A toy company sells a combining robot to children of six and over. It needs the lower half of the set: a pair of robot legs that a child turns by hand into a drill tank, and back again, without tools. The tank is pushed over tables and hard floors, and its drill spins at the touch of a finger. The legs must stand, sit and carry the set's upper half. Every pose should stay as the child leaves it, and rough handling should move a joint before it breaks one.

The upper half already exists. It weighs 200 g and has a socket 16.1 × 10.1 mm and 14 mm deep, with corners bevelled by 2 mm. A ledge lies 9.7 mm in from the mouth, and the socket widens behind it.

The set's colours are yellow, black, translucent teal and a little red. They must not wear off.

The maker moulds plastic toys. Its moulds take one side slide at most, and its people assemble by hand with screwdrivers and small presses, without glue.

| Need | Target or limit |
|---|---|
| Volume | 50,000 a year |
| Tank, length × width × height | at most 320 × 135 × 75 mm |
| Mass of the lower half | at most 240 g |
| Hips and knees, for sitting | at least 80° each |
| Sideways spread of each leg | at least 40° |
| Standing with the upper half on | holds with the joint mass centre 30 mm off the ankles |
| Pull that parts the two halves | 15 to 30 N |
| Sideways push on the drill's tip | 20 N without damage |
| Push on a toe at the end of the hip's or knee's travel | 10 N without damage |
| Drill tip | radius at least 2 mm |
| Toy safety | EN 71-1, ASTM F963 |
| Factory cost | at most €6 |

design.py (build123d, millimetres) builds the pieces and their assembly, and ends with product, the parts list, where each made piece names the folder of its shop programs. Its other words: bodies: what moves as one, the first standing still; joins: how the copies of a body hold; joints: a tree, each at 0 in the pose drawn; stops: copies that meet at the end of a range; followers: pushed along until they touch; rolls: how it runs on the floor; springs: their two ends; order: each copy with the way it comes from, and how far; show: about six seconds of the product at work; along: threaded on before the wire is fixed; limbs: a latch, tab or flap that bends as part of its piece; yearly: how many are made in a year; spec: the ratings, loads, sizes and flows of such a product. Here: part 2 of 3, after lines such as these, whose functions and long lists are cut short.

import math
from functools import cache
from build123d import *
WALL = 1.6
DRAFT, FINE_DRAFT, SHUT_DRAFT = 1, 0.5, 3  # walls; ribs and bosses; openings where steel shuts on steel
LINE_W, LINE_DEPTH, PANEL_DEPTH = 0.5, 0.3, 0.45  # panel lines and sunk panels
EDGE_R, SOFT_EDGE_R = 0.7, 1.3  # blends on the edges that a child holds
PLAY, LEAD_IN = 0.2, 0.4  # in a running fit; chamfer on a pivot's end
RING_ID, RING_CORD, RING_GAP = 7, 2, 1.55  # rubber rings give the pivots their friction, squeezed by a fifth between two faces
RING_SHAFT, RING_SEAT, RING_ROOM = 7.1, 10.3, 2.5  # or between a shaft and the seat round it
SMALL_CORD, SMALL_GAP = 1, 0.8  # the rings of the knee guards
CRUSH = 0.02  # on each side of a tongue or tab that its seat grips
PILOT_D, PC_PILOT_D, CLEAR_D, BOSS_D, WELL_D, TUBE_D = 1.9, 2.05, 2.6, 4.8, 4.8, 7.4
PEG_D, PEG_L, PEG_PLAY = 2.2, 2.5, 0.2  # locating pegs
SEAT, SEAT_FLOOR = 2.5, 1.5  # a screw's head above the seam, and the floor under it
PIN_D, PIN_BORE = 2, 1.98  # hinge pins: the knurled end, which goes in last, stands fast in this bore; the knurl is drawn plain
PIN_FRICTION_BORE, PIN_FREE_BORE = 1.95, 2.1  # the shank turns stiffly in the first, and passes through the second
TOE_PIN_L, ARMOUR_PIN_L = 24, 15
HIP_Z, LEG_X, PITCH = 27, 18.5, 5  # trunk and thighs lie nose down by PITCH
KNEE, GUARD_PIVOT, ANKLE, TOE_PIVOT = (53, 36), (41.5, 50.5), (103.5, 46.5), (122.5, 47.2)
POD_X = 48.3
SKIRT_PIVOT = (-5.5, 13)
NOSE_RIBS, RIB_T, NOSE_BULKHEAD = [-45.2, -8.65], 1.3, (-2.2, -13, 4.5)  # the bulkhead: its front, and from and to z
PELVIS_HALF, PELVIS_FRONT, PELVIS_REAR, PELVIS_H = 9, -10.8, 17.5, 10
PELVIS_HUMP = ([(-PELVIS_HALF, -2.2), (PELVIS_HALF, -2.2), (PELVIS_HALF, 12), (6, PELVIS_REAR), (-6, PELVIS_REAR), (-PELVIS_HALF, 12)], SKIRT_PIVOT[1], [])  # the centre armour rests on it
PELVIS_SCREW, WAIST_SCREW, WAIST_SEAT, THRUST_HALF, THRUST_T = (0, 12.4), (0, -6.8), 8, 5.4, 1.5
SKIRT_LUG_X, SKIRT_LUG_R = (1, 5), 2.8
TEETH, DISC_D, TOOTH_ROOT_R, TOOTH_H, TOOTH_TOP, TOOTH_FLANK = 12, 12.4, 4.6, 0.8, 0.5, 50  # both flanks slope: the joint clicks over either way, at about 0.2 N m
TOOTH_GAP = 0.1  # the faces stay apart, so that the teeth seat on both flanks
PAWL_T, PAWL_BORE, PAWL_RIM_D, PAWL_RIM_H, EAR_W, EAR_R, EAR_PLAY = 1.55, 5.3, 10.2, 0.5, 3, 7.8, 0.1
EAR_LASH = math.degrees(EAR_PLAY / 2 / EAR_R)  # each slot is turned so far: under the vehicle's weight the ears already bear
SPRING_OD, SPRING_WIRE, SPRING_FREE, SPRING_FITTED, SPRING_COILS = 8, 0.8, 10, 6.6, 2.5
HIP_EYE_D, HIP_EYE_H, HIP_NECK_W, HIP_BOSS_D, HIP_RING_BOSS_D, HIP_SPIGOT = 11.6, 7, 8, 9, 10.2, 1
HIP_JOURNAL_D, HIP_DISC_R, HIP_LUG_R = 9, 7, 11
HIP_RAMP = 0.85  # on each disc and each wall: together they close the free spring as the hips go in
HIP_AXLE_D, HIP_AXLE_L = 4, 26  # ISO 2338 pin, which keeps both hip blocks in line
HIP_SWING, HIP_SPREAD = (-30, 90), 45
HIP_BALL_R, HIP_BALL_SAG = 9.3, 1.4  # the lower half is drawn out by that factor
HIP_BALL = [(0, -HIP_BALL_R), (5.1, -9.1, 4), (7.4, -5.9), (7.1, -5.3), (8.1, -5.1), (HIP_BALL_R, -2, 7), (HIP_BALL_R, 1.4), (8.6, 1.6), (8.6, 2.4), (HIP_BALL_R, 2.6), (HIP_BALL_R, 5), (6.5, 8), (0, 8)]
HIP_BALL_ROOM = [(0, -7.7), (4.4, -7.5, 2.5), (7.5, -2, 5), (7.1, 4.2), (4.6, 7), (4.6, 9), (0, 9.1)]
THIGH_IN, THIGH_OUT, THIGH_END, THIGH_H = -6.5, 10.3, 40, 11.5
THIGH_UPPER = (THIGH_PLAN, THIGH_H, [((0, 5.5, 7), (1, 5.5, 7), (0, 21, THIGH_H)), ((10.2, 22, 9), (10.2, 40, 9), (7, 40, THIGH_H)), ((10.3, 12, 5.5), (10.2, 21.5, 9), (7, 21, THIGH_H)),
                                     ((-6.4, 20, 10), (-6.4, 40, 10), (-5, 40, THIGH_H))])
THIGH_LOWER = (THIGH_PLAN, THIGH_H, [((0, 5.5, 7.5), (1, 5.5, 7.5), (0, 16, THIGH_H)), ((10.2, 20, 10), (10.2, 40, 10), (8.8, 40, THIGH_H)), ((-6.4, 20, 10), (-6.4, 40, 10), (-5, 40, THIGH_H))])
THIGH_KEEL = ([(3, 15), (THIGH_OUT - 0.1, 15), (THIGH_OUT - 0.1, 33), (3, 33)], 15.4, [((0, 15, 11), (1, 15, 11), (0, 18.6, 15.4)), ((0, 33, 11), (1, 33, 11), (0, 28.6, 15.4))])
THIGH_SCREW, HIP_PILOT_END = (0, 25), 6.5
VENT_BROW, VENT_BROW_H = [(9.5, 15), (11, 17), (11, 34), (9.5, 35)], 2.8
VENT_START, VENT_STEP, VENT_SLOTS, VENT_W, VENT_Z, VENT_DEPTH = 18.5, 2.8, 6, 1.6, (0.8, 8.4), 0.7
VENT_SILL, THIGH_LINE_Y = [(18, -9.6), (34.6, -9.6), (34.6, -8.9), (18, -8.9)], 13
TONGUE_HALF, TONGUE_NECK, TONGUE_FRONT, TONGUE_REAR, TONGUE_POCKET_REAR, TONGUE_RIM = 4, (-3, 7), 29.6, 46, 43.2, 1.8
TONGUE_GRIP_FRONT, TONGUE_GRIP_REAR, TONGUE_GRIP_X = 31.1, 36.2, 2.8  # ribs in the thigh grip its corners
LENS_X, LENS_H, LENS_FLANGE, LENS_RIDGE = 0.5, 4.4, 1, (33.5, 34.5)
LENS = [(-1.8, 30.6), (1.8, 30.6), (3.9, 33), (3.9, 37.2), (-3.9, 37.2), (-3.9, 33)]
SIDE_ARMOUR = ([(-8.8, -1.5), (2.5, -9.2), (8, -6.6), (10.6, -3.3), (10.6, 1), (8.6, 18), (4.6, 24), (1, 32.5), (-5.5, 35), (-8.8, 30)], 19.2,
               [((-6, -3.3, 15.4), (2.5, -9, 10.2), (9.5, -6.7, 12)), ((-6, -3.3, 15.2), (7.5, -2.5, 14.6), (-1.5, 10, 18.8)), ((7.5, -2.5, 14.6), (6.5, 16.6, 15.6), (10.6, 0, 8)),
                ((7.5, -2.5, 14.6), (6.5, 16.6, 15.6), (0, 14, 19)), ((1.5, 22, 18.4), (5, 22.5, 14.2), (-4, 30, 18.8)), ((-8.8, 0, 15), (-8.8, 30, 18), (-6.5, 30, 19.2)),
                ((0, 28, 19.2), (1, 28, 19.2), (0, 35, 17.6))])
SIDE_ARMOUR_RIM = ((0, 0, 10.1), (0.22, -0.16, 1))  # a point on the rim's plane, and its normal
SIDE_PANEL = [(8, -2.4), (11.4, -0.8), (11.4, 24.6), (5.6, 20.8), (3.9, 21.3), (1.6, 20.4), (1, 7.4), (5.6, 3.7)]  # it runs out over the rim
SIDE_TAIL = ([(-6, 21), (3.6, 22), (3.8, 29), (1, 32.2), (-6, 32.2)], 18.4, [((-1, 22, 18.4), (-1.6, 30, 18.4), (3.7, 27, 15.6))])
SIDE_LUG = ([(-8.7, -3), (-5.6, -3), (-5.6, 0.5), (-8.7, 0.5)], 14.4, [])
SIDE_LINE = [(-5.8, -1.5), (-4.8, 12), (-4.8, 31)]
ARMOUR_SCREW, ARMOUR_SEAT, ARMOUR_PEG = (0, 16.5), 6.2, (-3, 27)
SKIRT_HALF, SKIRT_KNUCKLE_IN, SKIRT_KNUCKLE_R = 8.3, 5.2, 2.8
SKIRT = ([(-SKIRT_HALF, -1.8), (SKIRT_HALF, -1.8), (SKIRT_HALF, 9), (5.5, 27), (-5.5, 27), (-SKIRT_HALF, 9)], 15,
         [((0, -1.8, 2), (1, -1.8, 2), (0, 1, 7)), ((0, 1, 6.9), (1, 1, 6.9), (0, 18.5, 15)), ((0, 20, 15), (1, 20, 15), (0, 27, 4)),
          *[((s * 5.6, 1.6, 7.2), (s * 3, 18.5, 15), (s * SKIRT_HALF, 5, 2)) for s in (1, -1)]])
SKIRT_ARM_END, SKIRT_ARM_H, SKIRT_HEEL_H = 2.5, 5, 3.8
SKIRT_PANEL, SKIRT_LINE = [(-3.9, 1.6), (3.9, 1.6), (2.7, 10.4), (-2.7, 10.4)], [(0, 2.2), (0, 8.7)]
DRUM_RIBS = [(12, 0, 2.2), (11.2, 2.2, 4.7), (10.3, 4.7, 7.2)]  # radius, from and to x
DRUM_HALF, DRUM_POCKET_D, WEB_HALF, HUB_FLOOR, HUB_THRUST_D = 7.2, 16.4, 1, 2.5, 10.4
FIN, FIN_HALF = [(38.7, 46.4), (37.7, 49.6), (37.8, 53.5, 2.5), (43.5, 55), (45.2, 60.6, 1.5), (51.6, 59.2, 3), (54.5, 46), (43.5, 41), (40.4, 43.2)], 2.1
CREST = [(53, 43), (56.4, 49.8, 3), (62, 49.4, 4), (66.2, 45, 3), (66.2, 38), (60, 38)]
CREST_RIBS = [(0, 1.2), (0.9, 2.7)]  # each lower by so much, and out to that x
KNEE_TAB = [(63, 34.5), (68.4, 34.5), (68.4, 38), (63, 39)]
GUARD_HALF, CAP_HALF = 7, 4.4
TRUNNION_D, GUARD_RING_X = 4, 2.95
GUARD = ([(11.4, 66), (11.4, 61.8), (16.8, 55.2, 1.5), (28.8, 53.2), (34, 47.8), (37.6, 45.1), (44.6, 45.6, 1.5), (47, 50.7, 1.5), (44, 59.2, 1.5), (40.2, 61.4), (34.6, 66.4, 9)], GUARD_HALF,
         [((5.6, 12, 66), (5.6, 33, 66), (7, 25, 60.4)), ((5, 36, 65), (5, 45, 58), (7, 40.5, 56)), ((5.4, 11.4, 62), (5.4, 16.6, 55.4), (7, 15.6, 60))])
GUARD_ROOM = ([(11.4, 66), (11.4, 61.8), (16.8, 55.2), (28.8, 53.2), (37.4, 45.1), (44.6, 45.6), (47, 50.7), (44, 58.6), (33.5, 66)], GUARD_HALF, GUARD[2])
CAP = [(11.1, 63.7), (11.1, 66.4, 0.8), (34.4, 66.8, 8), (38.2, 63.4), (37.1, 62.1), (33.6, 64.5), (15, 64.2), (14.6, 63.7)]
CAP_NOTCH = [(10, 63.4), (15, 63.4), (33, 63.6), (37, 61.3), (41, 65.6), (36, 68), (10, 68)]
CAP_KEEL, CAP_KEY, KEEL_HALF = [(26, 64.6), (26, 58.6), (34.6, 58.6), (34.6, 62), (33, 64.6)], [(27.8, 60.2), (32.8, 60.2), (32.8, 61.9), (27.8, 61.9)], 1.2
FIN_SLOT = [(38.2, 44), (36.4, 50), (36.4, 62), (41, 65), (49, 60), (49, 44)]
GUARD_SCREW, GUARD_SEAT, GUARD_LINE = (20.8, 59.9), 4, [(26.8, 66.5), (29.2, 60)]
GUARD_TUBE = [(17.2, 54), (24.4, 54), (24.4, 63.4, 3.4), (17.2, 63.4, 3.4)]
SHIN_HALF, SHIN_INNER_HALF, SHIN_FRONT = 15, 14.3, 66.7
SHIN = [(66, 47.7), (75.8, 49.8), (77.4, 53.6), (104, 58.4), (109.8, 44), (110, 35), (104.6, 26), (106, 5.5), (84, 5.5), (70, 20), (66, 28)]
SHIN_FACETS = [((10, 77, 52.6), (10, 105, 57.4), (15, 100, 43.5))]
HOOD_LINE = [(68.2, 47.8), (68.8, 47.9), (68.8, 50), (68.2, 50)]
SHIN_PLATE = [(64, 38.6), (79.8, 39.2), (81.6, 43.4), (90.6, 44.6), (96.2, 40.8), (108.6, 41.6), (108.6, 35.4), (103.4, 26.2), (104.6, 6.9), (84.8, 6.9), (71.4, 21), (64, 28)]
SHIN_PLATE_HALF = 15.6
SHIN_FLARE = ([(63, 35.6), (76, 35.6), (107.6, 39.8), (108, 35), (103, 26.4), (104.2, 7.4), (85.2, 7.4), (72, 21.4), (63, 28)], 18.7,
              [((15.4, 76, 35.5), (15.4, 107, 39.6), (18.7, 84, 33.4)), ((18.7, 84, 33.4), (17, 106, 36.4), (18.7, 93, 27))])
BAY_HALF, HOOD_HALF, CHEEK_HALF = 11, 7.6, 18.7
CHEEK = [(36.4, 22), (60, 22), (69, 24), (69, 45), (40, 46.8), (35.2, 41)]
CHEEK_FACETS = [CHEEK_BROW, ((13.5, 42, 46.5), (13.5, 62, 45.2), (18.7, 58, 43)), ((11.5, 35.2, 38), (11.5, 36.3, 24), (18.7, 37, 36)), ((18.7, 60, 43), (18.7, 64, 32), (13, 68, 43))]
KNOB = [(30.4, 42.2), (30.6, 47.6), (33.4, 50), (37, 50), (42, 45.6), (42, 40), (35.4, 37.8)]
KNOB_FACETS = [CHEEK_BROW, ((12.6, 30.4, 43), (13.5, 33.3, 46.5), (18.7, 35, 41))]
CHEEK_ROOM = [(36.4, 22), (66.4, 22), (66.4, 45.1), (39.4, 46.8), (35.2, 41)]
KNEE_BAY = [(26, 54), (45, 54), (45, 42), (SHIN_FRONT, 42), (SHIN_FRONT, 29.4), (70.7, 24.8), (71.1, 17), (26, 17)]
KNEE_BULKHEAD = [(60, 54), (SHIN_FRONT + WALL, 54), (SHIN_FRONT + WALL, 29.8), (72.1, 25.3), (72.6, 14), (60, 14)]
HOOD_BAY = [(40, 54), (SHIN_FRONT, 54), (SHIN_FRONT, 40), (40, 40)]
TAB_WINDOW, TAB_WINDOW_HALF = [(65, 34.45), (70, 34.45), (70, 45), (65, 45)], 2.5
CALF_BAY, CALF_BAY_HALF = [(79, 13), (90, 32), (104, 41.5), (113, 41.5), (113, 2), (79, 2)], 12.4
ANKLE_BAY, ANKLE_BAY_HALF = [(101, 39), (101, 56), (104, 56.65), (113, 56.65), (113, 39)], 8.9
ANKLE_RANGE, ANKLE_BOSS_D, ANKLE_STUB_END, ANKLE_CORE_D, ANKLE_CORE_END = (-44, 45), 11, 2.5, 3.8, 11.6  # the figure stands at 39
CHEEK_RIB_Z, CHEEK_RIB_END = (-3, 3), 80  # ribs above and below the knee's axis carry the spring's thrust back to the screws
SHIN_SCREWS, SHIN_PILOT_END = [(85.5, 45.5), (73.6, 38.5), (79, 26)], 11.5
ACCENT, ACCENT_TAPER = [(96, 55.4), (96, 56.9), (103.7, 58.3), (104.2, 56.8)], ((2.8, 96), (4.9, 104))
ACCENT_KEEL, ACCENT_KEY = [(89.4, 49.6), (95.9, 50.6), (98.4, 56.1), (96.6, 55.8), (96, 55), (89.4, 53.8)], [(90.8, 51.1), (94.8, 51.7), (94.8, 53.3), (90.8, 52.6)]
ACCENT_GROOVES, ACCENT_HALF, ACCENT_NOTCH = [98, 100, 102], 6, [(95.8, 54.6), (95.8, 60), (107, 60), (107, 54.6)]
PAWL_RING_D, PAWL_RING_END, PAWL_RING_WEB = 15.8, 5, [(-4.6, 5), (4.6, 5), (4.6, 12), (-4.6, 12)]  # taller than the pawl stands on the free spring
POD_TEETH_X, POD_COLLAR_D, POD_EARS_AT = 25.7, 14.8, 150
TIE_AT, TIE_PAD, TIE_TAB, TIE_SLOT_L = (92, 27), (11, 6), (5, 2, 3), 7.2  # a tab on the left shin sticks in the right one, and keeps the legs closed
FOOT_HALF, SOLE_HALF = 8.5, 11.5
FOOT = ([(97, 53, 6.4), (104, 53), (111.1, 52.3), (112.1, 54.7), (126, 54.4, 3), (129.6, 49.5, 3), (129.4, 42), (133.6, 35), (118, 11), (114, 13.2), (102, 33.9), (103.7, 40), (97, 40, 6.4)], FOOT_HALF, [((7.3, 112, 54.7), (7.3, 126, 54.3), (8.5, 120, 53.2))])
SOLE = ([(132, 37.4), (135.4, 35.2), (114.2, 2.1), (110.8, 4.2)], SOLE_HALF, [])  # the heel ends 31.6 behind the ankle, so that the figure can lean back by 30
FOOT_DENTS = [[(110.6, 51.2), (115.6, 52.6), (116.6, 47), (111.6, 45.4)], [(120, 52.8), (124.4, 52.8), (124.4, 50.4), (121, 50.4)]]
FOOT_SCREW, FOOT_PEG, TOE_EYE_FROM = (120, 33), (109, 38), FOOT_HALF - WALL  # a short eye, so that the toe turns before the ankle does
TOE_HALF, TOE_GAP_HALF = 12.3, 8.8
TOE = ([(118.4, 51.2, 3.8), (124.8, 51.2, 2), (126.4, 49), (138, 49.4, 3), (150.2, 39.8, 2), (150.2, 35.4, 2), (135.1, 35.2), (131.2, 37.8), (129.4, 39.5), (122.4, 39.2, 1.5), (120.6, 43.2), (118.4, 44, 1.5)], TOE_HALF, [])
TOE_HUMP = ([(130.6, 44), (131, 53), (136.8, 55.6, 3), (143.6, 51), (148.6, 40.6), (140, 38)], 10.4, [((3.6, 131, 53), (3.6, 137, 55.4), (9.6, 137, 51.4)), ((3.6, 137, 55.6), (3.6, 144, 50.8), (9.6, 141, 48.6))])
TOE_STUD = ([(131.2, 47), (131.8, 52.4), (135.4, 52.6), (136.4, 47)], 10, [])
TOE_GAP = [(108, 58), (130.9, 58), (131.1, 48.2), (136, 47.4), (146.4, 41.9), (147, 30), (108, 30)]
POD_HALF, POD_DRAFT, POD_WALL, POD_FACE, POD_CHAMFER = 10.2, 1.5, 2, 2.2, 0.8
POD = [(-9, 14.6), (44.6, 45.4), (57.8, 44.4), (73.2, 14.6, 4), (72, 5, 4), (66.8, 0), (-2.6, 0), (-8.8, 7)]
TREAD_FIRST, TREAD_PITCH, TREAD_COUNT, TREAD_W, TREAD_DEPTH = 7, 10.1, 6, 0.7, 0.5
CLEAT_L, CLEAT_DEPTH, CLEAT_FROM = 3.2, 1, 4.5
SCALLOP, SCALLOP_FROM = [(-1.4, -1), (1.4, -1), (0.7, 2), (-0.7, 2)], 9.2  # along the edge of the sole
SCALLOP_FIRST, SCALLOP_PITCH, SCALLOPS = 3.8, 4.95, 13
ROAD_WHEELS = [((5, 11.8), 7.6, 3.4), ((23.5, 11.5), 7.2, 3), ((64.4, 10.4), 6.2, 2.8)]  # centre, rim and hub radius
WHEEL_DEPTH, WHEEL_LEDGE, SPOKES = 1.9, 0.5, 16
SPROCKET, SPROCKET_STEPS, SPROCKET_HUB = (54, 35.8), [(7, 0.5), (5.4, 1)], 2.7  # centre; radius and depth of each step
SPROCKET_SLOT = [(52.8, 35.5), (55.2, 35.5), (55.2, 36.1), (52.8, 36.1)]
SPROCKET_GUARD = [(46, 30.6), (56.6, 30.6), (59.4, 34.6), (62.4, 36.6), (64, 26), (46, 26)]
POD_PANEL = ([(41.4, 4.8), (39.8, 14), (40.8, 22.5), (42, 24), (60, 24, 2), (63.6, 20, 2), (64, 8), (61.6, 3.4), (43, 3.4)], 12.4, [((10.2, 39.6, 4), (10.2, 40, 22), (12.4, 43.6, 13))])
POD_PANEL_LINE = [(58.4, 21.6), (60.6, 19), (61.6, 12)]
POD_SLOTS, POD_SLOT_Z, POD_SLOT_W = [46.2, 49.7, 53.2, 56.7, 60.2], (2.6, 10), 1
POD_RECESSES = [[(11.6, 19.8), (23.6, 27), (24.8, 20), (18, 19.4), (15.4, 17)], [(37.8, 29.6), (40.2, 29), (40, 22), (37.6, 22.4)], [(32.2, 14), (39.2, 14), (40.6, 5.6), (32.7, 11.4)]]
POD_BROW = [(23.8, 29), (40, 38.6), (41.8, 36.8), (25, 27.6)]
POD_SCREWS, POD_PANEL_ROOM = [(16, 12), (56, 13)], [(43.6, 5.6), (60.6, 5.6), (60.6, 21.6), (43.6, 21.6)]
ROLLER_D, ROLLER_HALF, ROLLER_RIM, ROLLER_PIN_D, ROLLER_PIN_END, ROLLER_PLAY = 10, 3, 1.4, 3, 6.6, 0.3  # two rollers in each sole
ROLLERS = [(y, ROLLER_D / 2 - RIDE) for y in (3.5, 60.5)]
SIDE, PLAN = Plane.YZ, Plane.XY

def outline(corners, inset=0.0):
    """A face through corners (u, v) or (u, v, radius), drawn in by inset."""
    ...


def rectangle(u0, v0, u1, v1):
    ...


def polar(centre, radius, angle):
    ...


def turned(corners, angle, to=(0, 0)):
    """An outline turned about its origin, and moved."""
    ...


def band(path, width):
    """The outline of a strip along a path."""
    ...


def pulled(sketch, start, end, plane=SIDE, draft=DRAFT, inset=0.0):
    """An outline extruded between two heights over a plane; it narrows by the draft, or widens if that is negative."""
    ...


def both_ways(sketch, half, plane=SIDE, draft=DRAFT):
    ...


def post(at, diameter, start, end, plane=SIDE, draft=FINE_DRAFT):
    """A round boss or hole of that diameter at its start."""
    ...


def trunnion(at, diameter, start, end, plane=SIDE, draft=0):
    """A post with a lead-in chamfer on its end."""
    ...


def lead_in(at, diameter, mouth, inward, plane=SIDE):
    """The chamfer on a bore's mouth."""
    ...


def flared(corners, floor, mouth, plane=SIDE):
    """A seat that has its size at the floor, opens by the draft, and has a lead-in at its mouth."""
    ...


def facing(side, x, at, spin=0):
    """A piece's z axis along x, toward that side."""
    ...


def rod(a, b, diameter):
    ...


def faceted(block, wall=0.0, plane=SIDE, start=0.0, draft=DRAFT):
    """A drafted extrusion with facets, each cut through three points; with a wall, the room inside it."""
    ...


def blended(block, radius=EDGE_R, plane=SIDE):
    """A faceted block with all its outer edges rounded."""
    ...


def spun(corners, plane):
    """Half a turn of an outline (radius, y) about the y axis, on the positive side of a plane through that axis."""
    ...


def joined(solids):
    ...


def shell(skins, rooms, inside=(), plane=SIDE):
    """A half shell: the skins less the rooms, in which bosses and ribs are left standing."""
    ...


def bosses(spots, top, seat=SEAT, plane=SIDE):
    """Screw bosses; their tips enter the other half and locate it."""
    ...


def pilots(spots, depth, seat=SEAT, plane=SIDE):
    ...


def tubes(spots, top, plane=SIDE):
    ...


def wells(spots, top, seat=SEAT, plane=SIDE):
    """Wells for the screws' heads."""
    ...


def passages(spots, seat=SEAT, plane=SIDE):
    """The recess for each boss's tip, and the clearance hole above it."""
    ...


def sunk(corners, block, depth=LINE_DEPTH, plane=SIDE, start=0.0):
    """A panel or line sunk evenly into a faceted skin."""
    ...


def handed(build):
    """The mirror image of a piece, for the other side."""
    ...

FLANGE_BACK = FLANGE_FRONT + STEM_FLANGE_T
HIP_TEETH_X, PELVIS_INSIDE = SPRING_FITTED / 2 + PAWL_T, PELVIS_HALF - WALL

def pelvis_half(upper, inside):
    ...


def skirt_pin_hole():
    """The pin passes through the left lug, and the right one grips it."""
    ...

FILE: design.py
def thrust_wall():
    """On the front screw's boss: the waist's ring presses on it, and is led on to it by the chamfer."""
    face = FLANGE_BACK + RING_GAP + 0.05
    wall = pulled(rectangle(-THRUST_HALF, face, THRUST_HALF, face + THRUST_T), -THRUST_HALF, PELVIS_H, PLAN, -FINE_DRAFT)
    return wall.chamfer(0.6, None, [wall.edges().group_by(Axis.Z)[0].sort_by(Axis.Y)[0]])


@cache
def make_pelvis_upper():
    y, z = SKIRT_PIVOT
    lug = [(y - SKIRT_LUG_R - 0.3, PELVIS_H - 1), (y + SKIRT_LUG_R + 0.7, PELVIS_H - 1), (y + SKIRT_LUG_R + 0.7, z - 0.5), (y + SKIRT_LUG_R, z - 0.5), (y + SKIRT_LUG_R, z + SKIRT_LUG_R, 2.6), (y - SKIRT_LUG_R, z + SKIRT_LUG_R, 2.6)]
    with BuildPart() as half:
        add(pelvis_half(True, bosses([PELVIS_SCREW], PELVIS_HUMP[1], plane=PLAN) + bosses([WAIST_SCREW], PELVIS_H, WAIST_SEAT, PLAN) + [thrust_wall()]))
        for side in (1, -1):
            add(pulled(lug, side * SKIRT_LUG_X[0], side * SKIRT_LUG_X[1], draft=0) & pulled(rectangle(side * SKIRT_LUG_X[0], -12, side * SKIRT_LUG_X[1], 0), PELVIS_H - 1, 20, PLAN, FINE_DRAFT))
        add(skirt_pin_hole(), mode=Mode.SUBTRACT)
        add(pilots([PELVIS_SCREW], PELVIS_HUMP[1] - WALL, SEAT, PLAN) + pilots([WAIST_SCREW], PELVIS_H - WALL, WAIST_SEAT, PLAN), mode=Mode.SUBTRACT)
    return half.part


WAIST_CUP = THRUST_HALF + 0.3  # the cup for the front screw begins below the thrust wall


def pelvis_passages():
    tip = WAIST_SEAT - SEAT_FLOOR
    return passages([PELVIS_SCREW], plane=PLAN) + [post(WAIST_SCREW, BOSS_D + 0.25, WAIST_CUP, tip, PLAN), post(WAIST_SCREW, CLEAR_D, tip, WAIST_SEAT, PLAN, 0)]


@cache
def make_pelvis_lower():
    with BuildPart() as half:
        add(pelvis_half(False, tubes([PELVIS_SCREW], PELVIS_HUMP[1], PLAN) + [post(WAIST_SCREW, TUBE_D, WAIST_CUP, PELVIS_H, PLAN, -FINE_DRAFT)]))
        add(wells([PELVIS_SCREW], PELVIS_HUMP[1], plane=PLAN) + wells([WAIST_SCREW], PELVIS_H, WAIST_SEAT, PLAN) + pelvis_passages(), mode=Mode.SUBTRACT)
    with BuildPart() as lower:
        add(half.part.mirror(PLAN))
    return lower.part


# ================================================================ ratchets
def tooth_ridges(height, inner, outer):
    """Twelve radial ridges on the pawl's face, z = 0."""
    slope = math.tan(math.radians(TOOTH_FLANK))
    root = TOOTH_TOP / 2 + TOOTH_H / slope
    section = [(-root, 0), (root, 0), (root - height / slope, height), (height / slope - root, height)]
    return [pulled(section, inner, outer, draft=0).rotate(Axis.Z, (k + 0.5) * 360 / TEETH) for k in range(TEETH)]


def tooth_grooves(place):
    """The pawl's teeth seat in these; they are moulded in the link itself."""
    return [place * groove for groove in tooth_ridges(TOOTH_H + TOOTH_GAP, TOOTH_ROOT_R - 0.3, HIP_DISC_R + 0.3)]


def ear_slots(angle, floor, mouth):
    half = (EAR_W + EAR_PLAY) / 2
    return flared(turned(rectangle(-EAR_R - 2, -half, EAR_R + 2, half), angle - EAR_LASH, KNEE), floor, mouth)


@cache
def make_ratchet_pawl():
    """Slides in the shell on its two ears; the spring stands in the rim on its back."""
    with BuildPart() as pawl:
        Cylinder(DISC_D / 2, TOOTH_H, align=(Align.CENTER, Align.CENTER, Align.MIN))
        add(joined(tooth_ridges(TOOTH_H, TOOTH_ROOT_R, DISC_D)), mode=Mode.INTERSECT)
        with BuildSketch():
            Circle(DISC_D / 2)
            Rectangle(2 * EAR_R, EAR_W)
        extrude(amount=-PAWL_T)
        with BuildSketch(Plane.XY.offset(-PAWL_T)):
            Circle(PAWL_RIM_D / 2)
            Circle((SPRING_OD + PLAY) / 2, mode=Mode.SUBTRACT)
        extrude(amount=-PAWL_RIM_H)
        Cylinder(PAWL_BORE / 2, 10, mode=Mode.SUBTRACT)
    return pawl.part


@cache
def make_ratchet_spring():
    with BuildPart() as spring:
        with BuildSketch():
            Circle(SPRING_OD / 2)
            Circle(SPRING_OD / 2 - SPRING_WIRE, mode=Mode.SUBTRACT)
        extrude(amount=SPRING_FITTED)
    return spring.part


def hip_block_core():
    return post((0, 0), HIP_AXLE_D + PLAY, HIP_TEETH_X, HIP_AXLE_L / 2 + PLAY)


def hip_block_face():
    """The layer that holds the teeth."""
    reach = HIP_LUG_R + 1
    return pulled(rectangle(-reach, -reach, reach, reach), HIP_TEETH_X + TOOTH_H + 2 * TOOTH_GAP, HIP_TEETH_X - 2, draft=-SHUT_DRAFT)


@cache
def make_hip_block_right():
    """An eye for the thigh's spread, a journal for its swing, and the ratchet's toothed disc with the lug that ends the swing."""
    face, wall_out = HIP_TEETH_X + TOOTH_GAP, PELVIS_HALF + 0.1
    back = lambda radius: PELVIS_INSIDE - 0.03 - radius * math.tan(math.radians(DRAFT))
    disc = [(face, 0), (face, HIP_DISC_R), (back(HIP_DISC_R) - HIP_RAMP, HIP_DISC_R), (back(HIP_DISC_R - HIP_RAMP), HIP_DISC_R - HIP_RAMP), (back(0), 0)]
    lug = [(face, TOOTH_ROOT_R), (face, HIP_LUG_R), (back(HIP_LUG_R) - 0.05, HIP_LUG_R), (back(TOOTH_ROOT_R) - 0.05, TOOTH_ROOT_R)]
    with BuildPart() as block:
        with BuildSketch(Pos(LEG_X, 0)):
            Circle(HIP_EYE_D / 2)
        extrude(amount=HIP_EYE_H / 2, both=True, taper=FINE_DRAFT)
        add(both_ways(rectangle(face, -HIP_NECK_W / 2, LEG_X, HIP_NECK_W / 2), HIP_EYE_H / 2, PLAN, SHUT_DRAFT))
        add(both_ways(rectangle(0, -HIP_NECK_W, wall_out, HIP_NECK_W), HIP_EYE_H, PLAN, -FINE_DRAFT), mode=Mode.SUBTRACT)
        add([rod((face + 1, 0, 0), (wall_out + 0.1, 0, 0), HIP_JOURNAL_D), Solid.revolve(outline(disc), 360, Axis.X)])
        add(Solid.revolve(outline(lug), 180 - HIP_SWING[1] + HIP_SWING[0], Axis.X).rotate(Axis.X, -90 - HIP_SWING[0]))
        with Locations((LEG_X, 0)):
            Cylinder((RING_SHAFT + PLAY) / 2, 2 * HIP_EYE_H, mode=Mode.SUBTRACT)
        add([hip_block_core(), *tooth_grooves(facing(1, HIP_TEETH_X, (0, 0)))], mode=Mode.SUBTRACT)
    return block.part


# ================================================================ thigh
HIP_RING_SEAT = HIP_EYE_H / 2 + RING_GAP  # the ring lies under the hip block's eye, and presses it on the upper boss
HIP_POST_END = HIP_RING_SEAT + HIP_SPIGOT
HIP_SEAT = HIP_POST_END + SEAT_FLOOR


def thigh_openings(upper):
    """The slot in which the hip block's neck spreads, and the mouth for the knee link."""
    edge = HIP_NECK_W / 2 + 0.07
    far_edge = turned([(-13, -edge), (-4, -edge)], HIP_SPREAD)
    slot = [(-4, edge), (-13, edge), (-13, -6), *far_edge]
    height = abs(TONGUE_NECK[upper]) + 0.1
    half = TONGUE_HALF + height * math.tan(math.radians(SHUT_DRAFT))
    mouth = rectangle(-half, THIGH_END - WALL - 1, half, THIGH_END + 0.8)
    return [pulled(slot, 0, HIP_EYE_H / 2 + PLAY, PLAN, SHUT_DRAFT), pulled(mouth, 0, height, PLAN, SHUT_DRAFT)]


def lens_window():
    return pulled(turned(LENS, 0, (LENS_X, 0)), THIGH_H - WALL - 0.2, THIGH_H, PLAN, DRAFT, -0.15)


def armour_holes():
    return [post(ARMOUR_SCREW, CLEAR_D, ARMOUR_SEAT, ARMOUR_SEAT + SEAT_FLOOR, PLAN, 0), post(ARMOUR_PEG, PEG_D + PEG_PLAY, THIGH_H - WALL - 1, THIGH_H, PLAN, 0)]


def tongue_grips(upper):
    """Ribs that close on the knee link's tongue in front and on both flanks; the end wall holds its shoulders. The jewel takes the room of the upper rear pair."""
    front, half = TONGUE_FRONT - RIB_T, TONGUE_HALF + RIB_T
    ribs = [rectangle(THIGH_IN, front, -TONGUE_GRIP_X, TONGUE_GRIP_FRONT), rectangle(TONGUE_GRIP_X, front, half, TONGUE_GRIP_FRONT), rectangle(TONGUE_HALF, front, THIGH_OUT, TONGUE_FRONT)]
    if not upper:
        ribs += [rectangle(THIGH_IN, TONGUE_GRIP_REAR, -TONGUE_GRIP_X, THIGH_END - 1), rectangle(TONGUE_GRIP_X, TONGUE_GRIP_REAR, half, THIGH_END - 1)]
    seat = flared(rectangle(CRUSH - TONGUE_HALF, TONGUE_FRONT + 2 * CRUSH, TONGUE_HALF - CRUSH, THIGH_END), THIGH_H - WALL, 0, PLAN)
    return joined([pulled(rib, 0, THIGH_KEEL[1], PLAN, -FINE_DRAFT) for rib in ribs]).cut(*seat).solids()


def thigh_half(blocks, upper, skins, inside):
    ball, room = (spun(profile, PLAN) for profile in (HIP_BALL, HIP_BALL_ROOM))
    if not upper:
        ball, room = (solid.transform_geometry(Matrix([[1, 0, 0, 0], [0, 1, 0, 0], [0, 0, HIP_BALL_SAG, 0]])) for solid in (ball, room))
    line = pulled(rectangle(THIGH_OUT - LINE_DEPTH, THIGH_LINE_Y, THIGH_OUT + 1, THIGH_LINE_Y + LINE_W), 0, THIGH_H + 1, PLAN, -DRAFT)
    return shell([ball, *[blended(block, plane=PLAN).cut(line) for block in blocks], *skins], [room, *[faceted(block, WALL, PLAN) for block in blocks], *thigh_openings(upper)], [*tongue_grips(upper), *inside], PLAN)


@cache
def make_thigh_upper_right():
    pivot = [trunnion((0, 0), RING_SHAFT, HIP_EYE_H / 2, -HIP_POST_END, PLAN, FINE_DRAFT), post((0, 0), HIP_BOSS_D, HIP_EYE_H / 2, HIP_BALL_R, PLAN, -FINE_DRAFT)]
    cup = post(ARMOUR_SCREW, TUBE_D, ARMOUR_SEAT, THIGH_H, PLAN, -FINE_DRAFT)
    with BuildPart() as half:
        add(thigh_half([THIGH_UPPER], True, [pulled(VENT_BROW, 0, VENT_BROW_H, PLAN, 5)], [*pivot, cup, *bosses([THIGH_SCREW], THIGH_H, plane=PLAN)]))
        add(pilots([(0, 0)], HIP_PILOT_END, HIP_SEAT, PLAN) + pilots([THIGH_SCREW], THIGH_H - WALL, plane=PLAN), mode=Mode.SUBTRACT)
        add([lens_window(), *armour_holes(), post(ARMOUR_SCREW, BOSS_D + 0.25, ARMOUR_SEAT + SEAT_FLOOR, THIGH_H + 1, PLAN, -FINE_DRAFT)], mode=Mode.SUBTRACT)
    return half.part


def vent_slots():
    slots = [rectangle(y, -VENT_Z[1], y + VENT_W, -VENT_Z[0]) for y in (VENT_START + k * VENT_STEP for k in range(VENT_SLOTS))]
    return [pulled(slot, THIGH_OUT + 0.2, THIGH_OUT - VENT_DEPTH, draft=10) for slot in (*slots, VENT_SILL)]


def thigh_passages():
    return [post((0, 0), RING_SHAFT + 0.05, HIP_RING_SEAT, HIP_POST_END, PLAN), post((0, 0), CLEAR_D, HIP_POST_END, HIP_SEAT, PLAN, 0), *passages([THIGH_SCREW], plane=PLAN)]


@cache
def make_thigh_lower_right():
    pivot = post((0, 0), HIP_RING_BOSS_D, HIP_RING_SEAT, HIP_BALL_R * HIP_BALL_SAG, PLAN, -FINE_DRAFT)
    with BuildPart() as half:
        add(thigh_half([THIGH_LOWER, THIGH_KEEL], False, [], [pivot, *tubes([THIGH_SCREW], THIGH_KEEL[1], PLAN)]))
        add(wells([(0, 0)], THIGH_KEEL[1], HIP_SEAT, PLAN) + wells([THIGH_SCREW], THIGH_KEEL[1], plane=PLAN) + thigh_passages(), mode=Mode.SUBTRACT)
    with BuildPart() as lower:
        add(half.part.mirror(PLAN))
        add(vent_slots(), mode=Mode.SUBTRACT)
    return lower.part


@cache
def make_thigh_jewel():
    """The red jewel above the knee; it comes through the thigh from inside."""
    roof = THIGH_H - WALL
    block = (LENS, THIGH_H + LENS_H, [((0, foot, THIGH_H + 1), (1, foot, THIGH_H + 1), (0, ridge, THIGH_H + LENS_H)) for foot, ridge in zip((LENS[0][1], LENS[3][1]), LENS_RIDGE)])
    with BuildPart() as lens:
        add(pulled(LENS, roof - LENS_FLANGE, roof - 0.02, PLAN, 0, -0.8))
        add(faceted(block, plane=PLAN, start=roof - 0.02))
        add(faceted(block, 1.3, PLAN, roof - LENS_FLANGE), mode=Mode.SUBTRACT)
    return lens.part


# ================================================================ armour
ARMOUR_RIM = Plane(SIDE_ARMOUR_RIM[0], z_dir=SIDE_ARMOUR_RIM[1])


@cache
def make_side_armour_right():
    top, foot = SIDE_ARMOUR[1], ARMOUR_SEAT + SEAT_FLOOR
    inside = [post(ARMOUR_SCREW, BOSS_D, foot, top, PLAN, -FINE_DRAFT), post(ARMOUR_PEG, PEG_D, THIGH_H - WALL, top, PLAN, -FINE_DRAFT)]
    room = faceted(SIDE_ARMOUR, WALL, PLAN)
    with BuildPart() as armour:
        add([blended(SIDE_ARMOUR, plane=PLAN), blended(SIDE_TAIL, plane=PLAN), blended(SIDE_LUG, SOFT_EDGE_R, PLAN)])
        add([sunk(SIDE_PANEL, SIDE_ARMOUR, PANEL_DEPTH, PLAN, ARMOUR_SEAT), sunk(band(SIDE_LINE, LINE_W), SIDE_ARMOUR, LINE_DEPTH, PLAN, ARMOUR_SEAT)], mode=Mode.SUBTRACT)
        add(room, mode=Mode.SUBTRACT)
        split(bisect_by=ARMOUR_RIM, keep=Keep.TOP)
        add([feature & faceted(SIDE_ARMOUR, WALL / 2, PLAN) for feature in inside])
        add(post(ARMOUR_SCREW, PILOT_D, foot, top - 3, PLAN), mode=Mode.SUBTRACT)
    return armour.part


def skirt_pin_seat():
    """Blind on the right."""
    return rod((-PELVIS_HALF - 3, SKIRT_PIVOT[0], 0), (ARMOUR_PIN_L - SKIRT_HALF + 0.4, SKIRT_PIVOT[0], 0), PIN_BORE)


@cache
def make_centre_armour():
    y, r = SKIRT_PIVOT[0], SKIRT_KNUCKLE_R
    arm = [(y - r, -r, 2.7), (y + r, -r, 2.7), (y + r + 0.3, 0), (SKIRT_ARM_END, 0), (SKIRT_ARM_END, SKIRT_ARM_H), (y + r, SKIRT_ARM_H, 2), (y - r, SKIRT_HEEL_H, 1.4)]
    with BuildPart() as armour:
        add(blended(SKIRT, plane=PLAN))
        add([sunk(SKIRT_PANEL, SKIRT, PANEL_DEPTH, PLAN, WALL), sunk(band(SKIRT_LINE, LINE_W), SKIRT, PANEL_DEPTH + 0.15, PLAN, WALL)], mode=Mode.SUBTRACT)
        for side in (1, -1):
            knuckle = pulled(arm, side * SKIRT_KNUCKLE_IN, side * (SKIRT_HALF - 0.15), draft=0)
            add(knuckle.fillet(EDGE_R, knuckle.faces().sort_by(Axis.X)[-1 if side > 0 else 0].edges()))
        add([faceted(SKIRT, WALL, PLAN), skirt_pin_seat()], mode=Mode.SUBTRACT)
    return armour.part


# ================================================================ knee
KNEE_SEAT = CHEEK_HALF - WALL  # the spring stands on the cheek's floor
KNEE_TEETH_X = KNEE_SEAT - SPRING_FITTED - PAWL_T


def on_thigh(corners):
    return turned(corners, PITCH, (0, HIP_Z))

def knee_bore():
    """Runs on the inner shin's screw tube."""
    return post(KNEE, TUBE_D + 0.35, -DRUM_HALF, KNEE_TEETH_X - TOOTH_GAP - HUB_FLOOR)


@cache
def make_knee_link_right():
    """Clear link: a tongue in the thigh, a ribbed drum in the shin with the ratchet's teeth on its hub, a fin that carries the guard."""
    wall, floor = THIGH_END - WALL - 0.12, -THIGH_H + WALL
    roof = THIGH_H - WALL - LENS_FLANGE - 0.05
    low, high = TONGUE_NECK
    tongue, pocket = (on_thigh([(TONGUE_FRONT, floor), (wall, floor), (wall, low), (rear, low), (rear, high), (wall, high), (wall, roof), (TONGUE_FRONT, roof)]) for rear in (TONGUE_REAR, TONGUE_POCKET_REAR))
    face = KNEE_TEETH_X - TOOTH_GAP
    with BuildPart() as link:
        for side in (1, -1):
            for radius, start, end in DRUM_RIBS:
                rib = post(KNEE, 2 * radius, side * start, side * end, draft=4)
                add(rib.fillet(0.6, [rib.edges().filter_by(GeomType.CIRCLE).sort_by(Axis.X)[-1 if side > 0 else 0]]))
        add(both_ways(tongue, TONGUE_HALF, draft=FINE_DRAFT) + both_ways(FIN, FIN_HALF, draft=2) + both_ways(KNEE_TAB, FIN_HALF, draft=0))
        for drop, half in CREST_RIBS:
            rib = blended(([(y - drop / 2, z - drop, *r) for y, z, *r in CREST], half, []), 0.5)
            add([rib, rib.mirror(SIDE)])
        add([trunnion(GUARD_PIVOT, TRUNNION_D, side * WEB_HALF, side * (GUARD_HALF - 1.8)) for side in (1, -1)])
        for side in (1, -1):
            add([post(KNEE, DRUM_POCKET_D, side * WEB_HALF, side * DRUM_HALF, draft=-DRAFT), pulled(pocket, side * WEB_HALF, side * (TONGUE_HALF + 1), draft=-DRAFT, inset=TONGUE_RIM)], mode=Mode.SUBTRACT)
        add([post(KNEE, DISC_D, end, 0, draft=-FINE_DRAFT) for end in (face, -DRUM_HALF)])
        add([knee_bore(), post(KNEE, BOSS_D + 0.35, face - HUB_FLOOR, face, draft=0)], mode=Mode.SUBTRACT)
        add([lead_in(KNEE, TUBE_D + 0.3, -DRUM_HALF, 1), lead_in(KNEE, BOSS_D + 0.3, face, -1), *tooth_grooves(facing(-1, KNEE_TEETH_X, KNEE))], mode=Mode.SUBTRACT)
    return link.part


def guard_openings():
    return [pulled(CAP_NOTCH, 0, CAP_HALF + 0.1, draft=SHUT_DRAFT), pulled(FIN_SLOT, 0, FIN_HALF + 0.3, draft=SHUT_DRAFT)]


def guard_half(inside):
    socket = post(GUARD_PIVOT, TRUNNION_D + 4, FIN_HALF + 0.3, GUARD_HALF, draft=0)
    with BuildPart() as half:
        add(shell([blended(GUARD)], [faceted(GUARD_ROOM, WALL), *guard_openings()], [socket, pulled(CAP_KEY, 0, GUARD_HALF, draft=-FINE_DRAFT), *inside]))
        add(post(GUARD_PIVOT, TRUNNION_D + PLAY, 0, GUARD_HALF - WALL, draft=0), mode=Mode.SUBTRACT)
        add(sunk(band(GUARD_LINE, LINE_W), GUARD, start=CAP_HALF + 1.2), mode=Mode.SUBTRACT)
    return half.part


@cache
def make_guard_outer_right():
    with BuildPart() as half:
        add(guard_half(bosses([GUARD_SCREW], GUARD_HALF, GUARD_SEAT)))
        add(pilots([GUARD_SCREW], GUARD_HALF - WALL - 0.2, GUARD_SEAT), mode=Mode.SUBTRACT)
        add(post(GUARD_PIVOT, TRUNNION_D + 2 * SMALL_GAP, FIN_HALF, GUARD_RING_X + 0.6 * SMALL_CORD, draft=0), mode=Mode.SUBTRACT)  # seat of the friction ring
    return half.part


@cache
def make_guard_inner_left():
    with BuildPart() as half:
        add(guard_half([pulled(GUARD_TUBE, 0, GUARD_HALF, draft=-FINE_DRAFT)]))
        add(wells([GUARD_SCREW], GUARD_HALF, GUARD_SEAT) + passages([GUARD_SCREW], GUARD_SEAT), mode=Mode.SUBTRACT)
    return half.part


@cache
def make_guard_cap():
    with BuildPart() as cap:
        add(both_ways(CAP, CAP_HALF) + both_ways(CAP_KEEL, KEEL_HALF, draft=0))
        add(pulled(CAP_KEY, -2, 2, draft=0, inset=-0.08), mode=Mode.SUBTRACT)
        add(both_ways(band([(GUARD_LINE[0][0], 67.5), (GUARD_LINE[0][0], 66.35)], LINE_W), CAP_HALF + 1, draft=-DRAFT), mode=Mode.SUBTRACT)
    return cap.part


# ================================================================ shin
def accent_taper(play):
    (x0, y0), (x1, y1) = ACCENT_TAPER
    return [((x0 + play, y0, 50), (x0 + play, y0, 60), (x1 + play, y1, 60))]


POD_POST_END = POD_TEETH_X + PAWL_T + SPRING_FITTED  # the washer on its end holds the pod's spring


def shin_openings():
    """Bays for the knee and its stop, for the foot, and for the accent."""
    bays = [(KNEE_BAY, BAY_HALF), (HOOD_BAY, HOOD_HALF), (CALF_BAY, CALF_BAY_HALF), (ANKLE_BAY, ANKLE_BAY_HALF)]
    return [pulled(bay, 0, half, draft=SHUT_DRAFT) for bay, half in bays] + [pulled(TAB_WINDOW, 0, TAB_WINDOW_HALF), faceted((ACCENT_NOTCH, ACCENT_HALF, accent_taper(0.1)))]


def shin_half(half_width, skins, rooms, inside):
    block = (SHIN, half_width, SHIN_FACETS)
    ankle = [post(ANKLE, ANKLE_BOSS_D, FOOT_HALF + PLAY, half_width, draft=-FINE_DRAFT), trunnion(ANKLE, RING_SHAFT, FOOT_HALF + PLAY, ANKLE_STUB_END, draft=FINE_DRAFT)]
    key = pulled(ACCENT_KEY, 0, half_width, draft=-FINE_DRAFT)
    with BuildPart() as half:
        add(shell([blended(block, SOFT_EDGE_R).cut(pulled(HOOD_LINE, 0, half_width, draft=-DRAFT)), *skins], [faceted(block, WALL).cut(pulled(KNEE_BULKHEAD, 0, CHEEK_HALF, draft=-DRAFT)), *rooms, *shin_openings()], [*ankle, key, *inside]))
        add(post(ANKLE, ANKLE_CORE_D, ANKLE_STUB_END, ANKLE_CORE_END), mode=Mode.SUBTRACT)
    return half.part


@cache
def make_shin_outer_right():
    skins = [blended(block) for block in ((SHIN_PLATE, SHIN_PLATE_HALF, []), SHIN_FLARE, (CHEEK, CHEEK_HALF, CHEEK_FACETS), (KNOB, CHEEK_HALF - 0.2, KNOB_FACETS))]
    rooms = [faceted((CHEEK_ROOM, CHEEK_HALF, CHEEK_FACETS), WALL), faceted(SHIN_FLARE, WALL).cut(pulled(KNEE_BULKHEAD, 0, CHEEK_HALF, draft=-DRAFT))]
    web = pulled(turned(PAWL_RING_WEB, 0, KNEE), HOOD_HALF + 0.4, CHEEK_HALF, draft=-FINE_DRAFT)
    ring = joined([post(KNEE, PAWL_RING_D, PAWL_RING_END, CHEEK_HALF, draft=-FINE_DRAFT), web])
    ring = ring.cut(post(KNEE, DISC_D + 0.5, PAWL_RING_END, CHEEK_HALF), lead_in(KNEE, DISC_D + 0.4, PAWL_RING_END, 1), *ear_slots(0, KNEE_TEETH_X + PAWL_T + TOOTH_H + 0.3, PAWL_RING_END))
    collar_end, face = POD_X - POD_HALF - LEG_X - PLAY / 2, POD_TEETH_X - TOOTH_GAP
    with BuildPart() as half:
        add(shin_half(SHIN_HALF, skins, rooms, [*ring.solids(), *bosses([*SHIN_SCREWS, KNEE], CHEEK_HALF)]))
        add([post(KNEE, POD_COLLAR_D, collar_end, KNEE_SEAT + 0.1, draft=-DRAFT), post(KNEE, DISC_D, face, CHEEK_HALF, draft=-FINE_DRAFT)])
        add([post(KNEE, 2 * TOOTH_ROOT_R - PLAY, face, CHEEK_HALF), *tooth_grooves(facing(-1, POD_TEETH_X, KNEE))], mode=Mode.SUBTRACT)
        add(post(KNEE, BOSS_D, POD_POST_END, CHEEK_HALF - 0.5, draft=-FINE_DRAFT))
        add([post(KNEE, PILOT_D, POD_POST_END, collar_end + 2), *pilots([*SHIN_SCREWS, KNEE], SHIN_PILOT_END)], mode=Mode.SUBTRACT)
    return half.part


def tie(length, height):
    """A rectangle on the shin's inner face, square to the hips' spread."""
    return turned(rectangle(-length / 2, -height / 2, length / 2, height / 2), PITCH, TIE_AT)


@cache
def shin_inner():
    """The knee's own screw closes the shell against the ratchet's spring. The pads of both shins meet when the legs are closed."""
    skins = [blended((CHEEK, SHIN_INNER_HALF - 0.1, CHEEK_FACETS[:1])), blended((KNOB, SHIN_INNER_HALF - 0.2, KNOB_FACETS)), pulled(tie(*TIE_PAD), SHIN_INNER_HALF - 1, LEG_X - CRUSH)]
    thrust = post(KNEE, HUB_THRUST_D, DRUM_HALF + 0.05, SHIN_INNER_HALF, draft=-FINE_DRAFT)
    ribs = [pulled(rectangle(KNEE[0], KNEE[1] + z - RIB_T / 2, CHEEK_RIB_END, KNEE[1] + z + RIB_T / 2), HOOD_HALF, SHIN_INNER_HALF, draft=-FINE_DRAFT) for z in CHEEK_RIB_Z]
    screws = [*SHIN_SCREWS, KNEE]
    with BuildPart() as half:
        add(shin_half(SHIN_INNER_HALF, skins, [faceted((CHEEK_ROOM, SHIN_INNER_HALF - 0.1, CHEEK_FACETS[:1]), WALL)], [thrust, *ribs, *tubes(screws, SHIN_INNER_HALF)]))
        add(wells(screws, SHIN_INNER_HALF) + passages(screws), mode=Mode.SUBTRACT)
    return half.part


@cache
def make_shin_inner_left():
    length, thickness, reach = TIE_TAB
    tab = pulled(tie(length, thickness + 2 * CRUSH), LEG_X - 0.5, LEG_X + reach, draft=FINE_DRAFT)
    with BuildPart() as half:
        add([shin_inner(), tab.chamfer(LEAD_IN, None, tab.faces().sort_by(Axis.X)[-1].edges())])
        add(pulled(tie(TIE_SLOT_L, thickness), CALF_BAY_HALF, LEG_X - 2), mode=Mode.SUBTRACT)
    return half.part


@cache
def make_shin_inner_right():
    _, thickness, reach = TIE_TAB
    floor = reach + 0.4
    with BuildPart() as half:
        add(shin_inner())
        add(flared(tie(TIE_SLOT_L, thickness - 2 * floor * math.tan(math.radians(FINE_DRAFT))), LEG_X - floor, LEG_X), mode=Mode.SUBTRACT)
    return handed(half.part)


@cache
def make_shin_accent():
    (y0, z0), (y1, z1) = ACCENT[1:3]
    with BuildPart() as half:
        add(faceted((ACCENT, ACCENT_HALF, accent_taper(0))))
        add(pulled(ACCENT_KEEL, 0, KEEL_HALF, draft=0))
        add(pulled(ACCENT_KEY, 0, 2, draft=0, inset=-0.08), mode=Mode.SUBTRACT)
        for y in ACCENT_GROOVES:
            z = z0 + (z1 - z0) * (y - y0) / (y1 - y0)
            add(pulled([(y - 0.6, z + 0.2), (y, z - 0.4), (y + 0.6, z + 0.4)], 0, ACCENT_HALF, draft=-DRAFT), mode=Mode.SUBTRACT)
        add(half.part.mirror(SIDE))
    return half.part


# ================================================================ foot and toe
def foot_bores():
    """The eye for the toe's pin, and the ankle's bearing."""
    return [post(TOE_PIVOT, PIN_FRICTION_BORE, FOOT_HALF, TOE_EYE_FROM, draft=0), post(ANKLE, RING_SHAFT + PLAY, FOOT_HALF - RING_ROOM, ANKLE_STUB_END, draft=-FINE_DRAFT)]


def foot_half(inside):
    eye = post(ANKLE, RING_SEAT + 2.4, ANKLE_STUB_END + 0.6, FOOT_HALF, draft=-FINE_DRAFT)
    with BuildPart() as half:
        add(shell([blended(FOOT), blended(SOLE)], [faceted(FOOT, WALL)], [eye, *inside]))
        add([*foot_bores(), post(ANKLE, RING_SEAT, FOOT_HALF - RING_ROOM, FOOT_HALF, draft=0)], mode=Mode.SUBTRACT)
        add([pulled(dent, FOOT_HALF - 0.6, FOOT_HALF + 1, draft=0) for dent in FOOT_DENTS], mode=Mode.SUBTRACT)
    return half.part


@cache
def make_foot_base():
    with BuildPart() as half:
        add(foot_half(bosses([FOOT_SCREW], FOOT_HALF) + [post(FOOT_PEG, PEG_D, -PEG_L, FOOT_HALF, draft=-FINE_DRAFT)]))
        add(pilots([FOOT_SCREW], FOOT_HALF - WALL), mode=Mode.SUBTRACT)
    return half.part


@cache
def make_foot_cover():
    with BuildPart() as half:
        add(foot_half(tubes([FOOT_SCREW], FOOT_HALF) + [post(FOOT_PEG, BOSS_D, 0, FOOT_HALF, draft=-FINE_DRAFT)]))
        add(wells([FOOT_SCREW], FOOT_HALF) + passages([FOOT_SCREW]) + [post(FOOT_PEG, PEG_D + PEG_PLAY, 0, FOOT_HALF - WALL)], mode=Mode.SUBTRACT)
    return handed(half.part)


def toe_gap():
    """The channel between the cheeks and under the hump; it widens downward."""
    flanks = pulled(rectangle(-TOE_GAP_HALF, 100, TOE_GAP_HALF, 160), 58, 30, PLAN, -FINE_DRAFT)
    room = faceted(TOE_HUMP, WALL + 0.2)
    return joined([flanks & pulled(TOE_GAP, -TOE_HALF, TOE_HALF, draft=0), room, room.mirror(SIDE)])


@cache
def make_toe_flap():
    with BuildPart() as flap:
        add([blended(TOE, SOFT_EDGE_R), blended(TOE_HUMP, SOFT_EDGE_R), blended(TOE_STUD)])
        add(post(TOE_PIVOT, PIN_BORE, 0, TOE_HALF, draft=0), mode=Mode.SUBTRACT)
        add(flap.part.mirror(SIDE))
        add(toe_gap(), mode=Mode.SUBTRACT)
    return flap.part


# ================================================================ track pod
def treads():
    """Joints between the track's plates all round, and a notch at the edge of each plate on the long sides."""
    cuts = []
    for k, (a, b) in enumerate(zip(POD, [*POD[1:], POD[0]])):
        length, angle = math.dist(a[:2], b[:2]), math.degrees(math.atan2(b[1] - a[1], b[0] - a[0]))
        count = max(round(length / TREAD_PITCH), 1)
        places = [TREAD_FIRST + n * TREAD_PITCH for n in range(TREAD_COUNT)] if k == 0 else [(n + 0.5) * length / count for n in range(count)]
        if a[0] > KNEE[0] and length > 20:  # down the back the wall stays whole beside the pivot
            places = [n * length / count for n in range(1, count)]
        for s in places if length > 9 else []:
            cuts.append(pulled(turned(rectangle(s - TREAD_W / 2, -TREAD_DEPTH, s + TREAD_W / 2, 1), angle, a), 0, POD_HALF + 1, draft=-POD_DRAFT))
            if length > 20:
                cuts.append(pulled(turned(rectangle(s - CLEAT_L, -CLEAT_DEPTH, s, 1), angle, a), CLEAT_FROM, POD_HALF + 1, draft=-POD_DRAFT))
    cuts += [pulled(turned(SCALLOP, 0, (SCALLOP_FIRST + n * SCALLOP_PITCH, 0)), SCALLOP_FROM, POD_HALF + 1, draft=-POD_DRAFT) for n in range(SCALLOPS)]
    (y0, z0), (y1, z1) = POD[0], POD[-1]
    return cuts + [pulled(rectangle(y0 - 1, z1 + 2, y0 + 0.7, z0 - 2.6), CLEAT_FROM, POD_HALF + 1, draft=-POD_DRAFT)]


@cache
def pod_skin():
    skin = pulled(POD, 0, POD_HALF, draft=POD_DRAFT)
    return skin.chamfer(POD_CHAMFER, None, skin.faces().sort_by(Axis.X)[-1].edges()).cut(*treads())


def pod_room():
    return pulled(POD, 0, POD_HALF - POD_FACE, draft=POD_DRAFT, inset=POD_WALL)


def roller_windows():
    reach = ROLLER_D / 2
    return [pulled(rectangle(y - reach, -0.6, y + reach, POD_WALL + 0.6), 0, ROLLER_HALF + ROLLER_PLAY, draft=SHUT_DRAFT) for y, _ in ROLLERS]


def roller_bosses():
    return [post(at, ROLLER_PIN_D + 2 * WALL, ROLLER_HALF + ROLLER_PLAY, POD_PANEL[1], draft=-FINE_DRAFT) for at in ROLLERS]


def roller_bearings():
    mouth, bore = ROLLER_HALF + ROLLER_PLAY, ROLLER_PIN_D + ROLLER_PLAY
    return [hole for at in ROLLERS for hole in (post(at, bore, mouth, ROLLER_PIN_END + 0.5), lead_in(at, bore - 0.2, mouth, 1))]


@cache
def make_track_roller():
    with BuildPart() as half:
        add(post((0, 0), ROLLER_D, 0, ROLLER_HALF, PLAN))
        chamfer(half.faces().sort_by(Axis.Z)[-1].edges(), LEAD_IN)
        add(post((0, 0), ROLLER_D - 2 * ROLLER_RIM, ROLLER_HALF, WALL / 2, PLAN, DRAFT), mode=Mode.SUBTRACT)
        add(trunnion((0, 0), ROLLER_PIN_D, 0, ROLLER_PIN_END, PLAN, FINE_DRAFT))
        mirror(about=Plane.XY)
    return half.part


def dish(centre, rim, hub, sink=0.0):
    return Solid.make_cone(hub, rim, WHEEL_DEPTH, Plane((POD_HALF - WHEEL_DEPTH - sink, *centre), z_dir=SIDE.z_dir))


def road_wheel(centre, rim, hub):
    """A dished recess with radial grooves, round a hub."""
    groove = [(hub - 0.3, POD_HALF - WHEEL_DEPTH - LINE_DEPTH), (rim - 0.2, POD_HALF - LINE_DEPTH), (rim - 0.2, POD_HALF + 1), (hub - 0.3, POD_HALF + 1)]
    grooves = [pulled(groove, -LINE_W / 2, LINE_W / 2, Plane((0, *centre), x_dir=(0, *polar((0, 0), 1, angle)), z_dir=(0, *polar((0, 0), 1, angle - 90))), 0) for angle in [(k + 0.5) * 360 / SPOKES for k in range(SPOKES)]]
    ledge = post(centre, 2 * (rim + WHEEL_LEDGE), POD_HALF - 0.2, POD_HALF + 0.1, draft=0)
    return joined([dish(centre, rim, hub), ledge, *grooves]).cut(post(centre, 2 * hub + 0.7, POD_HALF - 3, POD_HALF - 0.2, draft=5))


def sprocket():
    steps = joined([post(SPROCKET, 2 * radius, POD_HALF, POD_HALF - depth, draft=20) for radius, depth in SPROCKET_STEPS])
    return steps.cut(post(SPROCKET, 2 * SPROCKET_HUB + 0.4, POD_HALF - 2, POD_HALF - 0.1, draft=10), pulled(SPROCKET_GUARD, POD_HALF - 2, POD_HALF + 1, draft=0))


@cache
def make_pod_outer_right():
    with BuildPart() as half:
        add(pod_skin())
        add([road_wheel(*wheel) for wheel in ROAD_WHEELS] + [sprocket()], mode=Mode.SUBTRACT)
        add([pulled(recess, POD_HALF - 0.6, POD_HALF + 1, draft=0) for recess in (*POD_RECESSES, SPROCKET_SLOT)], mode=Mode.SUBTRACT)
        add([faceted(POD_PANEL, start=POD_HALF - 2), pulled(POD_BROW, POD_HALF - 1.5, POD_HALF + 0.5, draft=0)])
        add([pulled(rectangle(y - POD_SLOT_W / 2, POD_SLOT_Z[0], y + POD_SLOT_W / 2, POD_SLOT_Z[1]), POD_PANEL[1] - 0.8, POD_PANEL[1] + 1, draft=0) for y in POD_SLOTS], mode=Mode.SUBTRACT)
        add(pulled(band(POD_PANEL_LINE, LINE_W), POD_PANEL[1] - LINE_DEPTH, POD_PANEL[1] + 1, draft=0), mode=Mode.SUBTRACT)
    panel_room = pulled(POD_PANEL_ROOM, 0, POD_PANEL[1] - POD_FACE)
    backs = [dish(*wheel, sink=WALL + 0.2) for wheel in ROAD_WHEELS] + [post(centre, 2 * rim, POD_HALF - WALL - 0.2, POD_PANEL[1], draft=-DRAFT) for centre, rim, _ in ROAD_WHEELS[-1:]]
    with BuildPart() as pod:
        add(shell([half.part], [pod_room(), panel_room, *roller_windows()], bosses(POD_SCREWS, POD_PANEL[1]) + backs + roller_bosses()))
        add(pilots(POD_SCREWS, POD_HALF - POD_FACE) + roller_bearings(), mode=Mode.SUBTRACT)
    return pod.part


POD_BEARING_END = POD_X - LEG_X - POD_TEETH_X + TOOTH_GAP  # the pawl's ears lie over it, and keep the pod on its post


def pod_pawl_room():
    return post(KNEE, DISC_D + 0.45, POD_BEARING_END, 0, draft=-FINE_DRAFT)


@cache
def make_pod_inner_left():
    top = POD_BEARING_END - PAWL_T - TOOTH_H - 1
    bearing = post(KNEE, PAWL_RING_D, top, POD_HALF, draft=-FINE_DRAFT).cut(*ear_slots(POD_EARS_AT, POD_BEARING_END, top))
    with BuildPart() as half:
        add(shell([pod_skin()], [pod_room(), *roller_windows()], [bearing, *tubes(POD_SCREWS, POD_HALF), *roller_bosses()]))
        add(wells(POD_SCREWS, POD_HALF) + passages(POD_SCREWS) + roller_bearings(), mode=Mode.SUBTRACT)
        add([pod_pawl_room(), post(KNEE, DISC_D + PLAY, POD_BEARING_END, POD_HALF, draft=-FINE_DRAFT), lead_in(KNEE, DISC_D + PLAY, POD_HALF, -1)], mode=Mode.SUBTRACT)
    return half.part


# ================================================================ the other hand
def make_hip_block_left():
    return handed(make_hip_block_right())


def make_thigh_upper_left():
    return handed(make_thigh_upper_right())


def make_thigh_lower_left():
    return handed(make_thigh_lower_right())


def make_side_armour_left():
    return handed(make_side_armour_right())


def make_knee_link_left():
    return handed(make_knee_link_right())


def make_guard_outer_left():
    return handed(make_guard_outer_right())


def make_guard_inner_right():
    return handed(make_guard_inner_left())


def make_shin_outer_left():
    return handed(make_shin_outer_right())


def make_pod_outer_left():
    return handed(make_pod_outer_right())


def make_pod_inner_right():
    return handed(make_pod_inner_left())
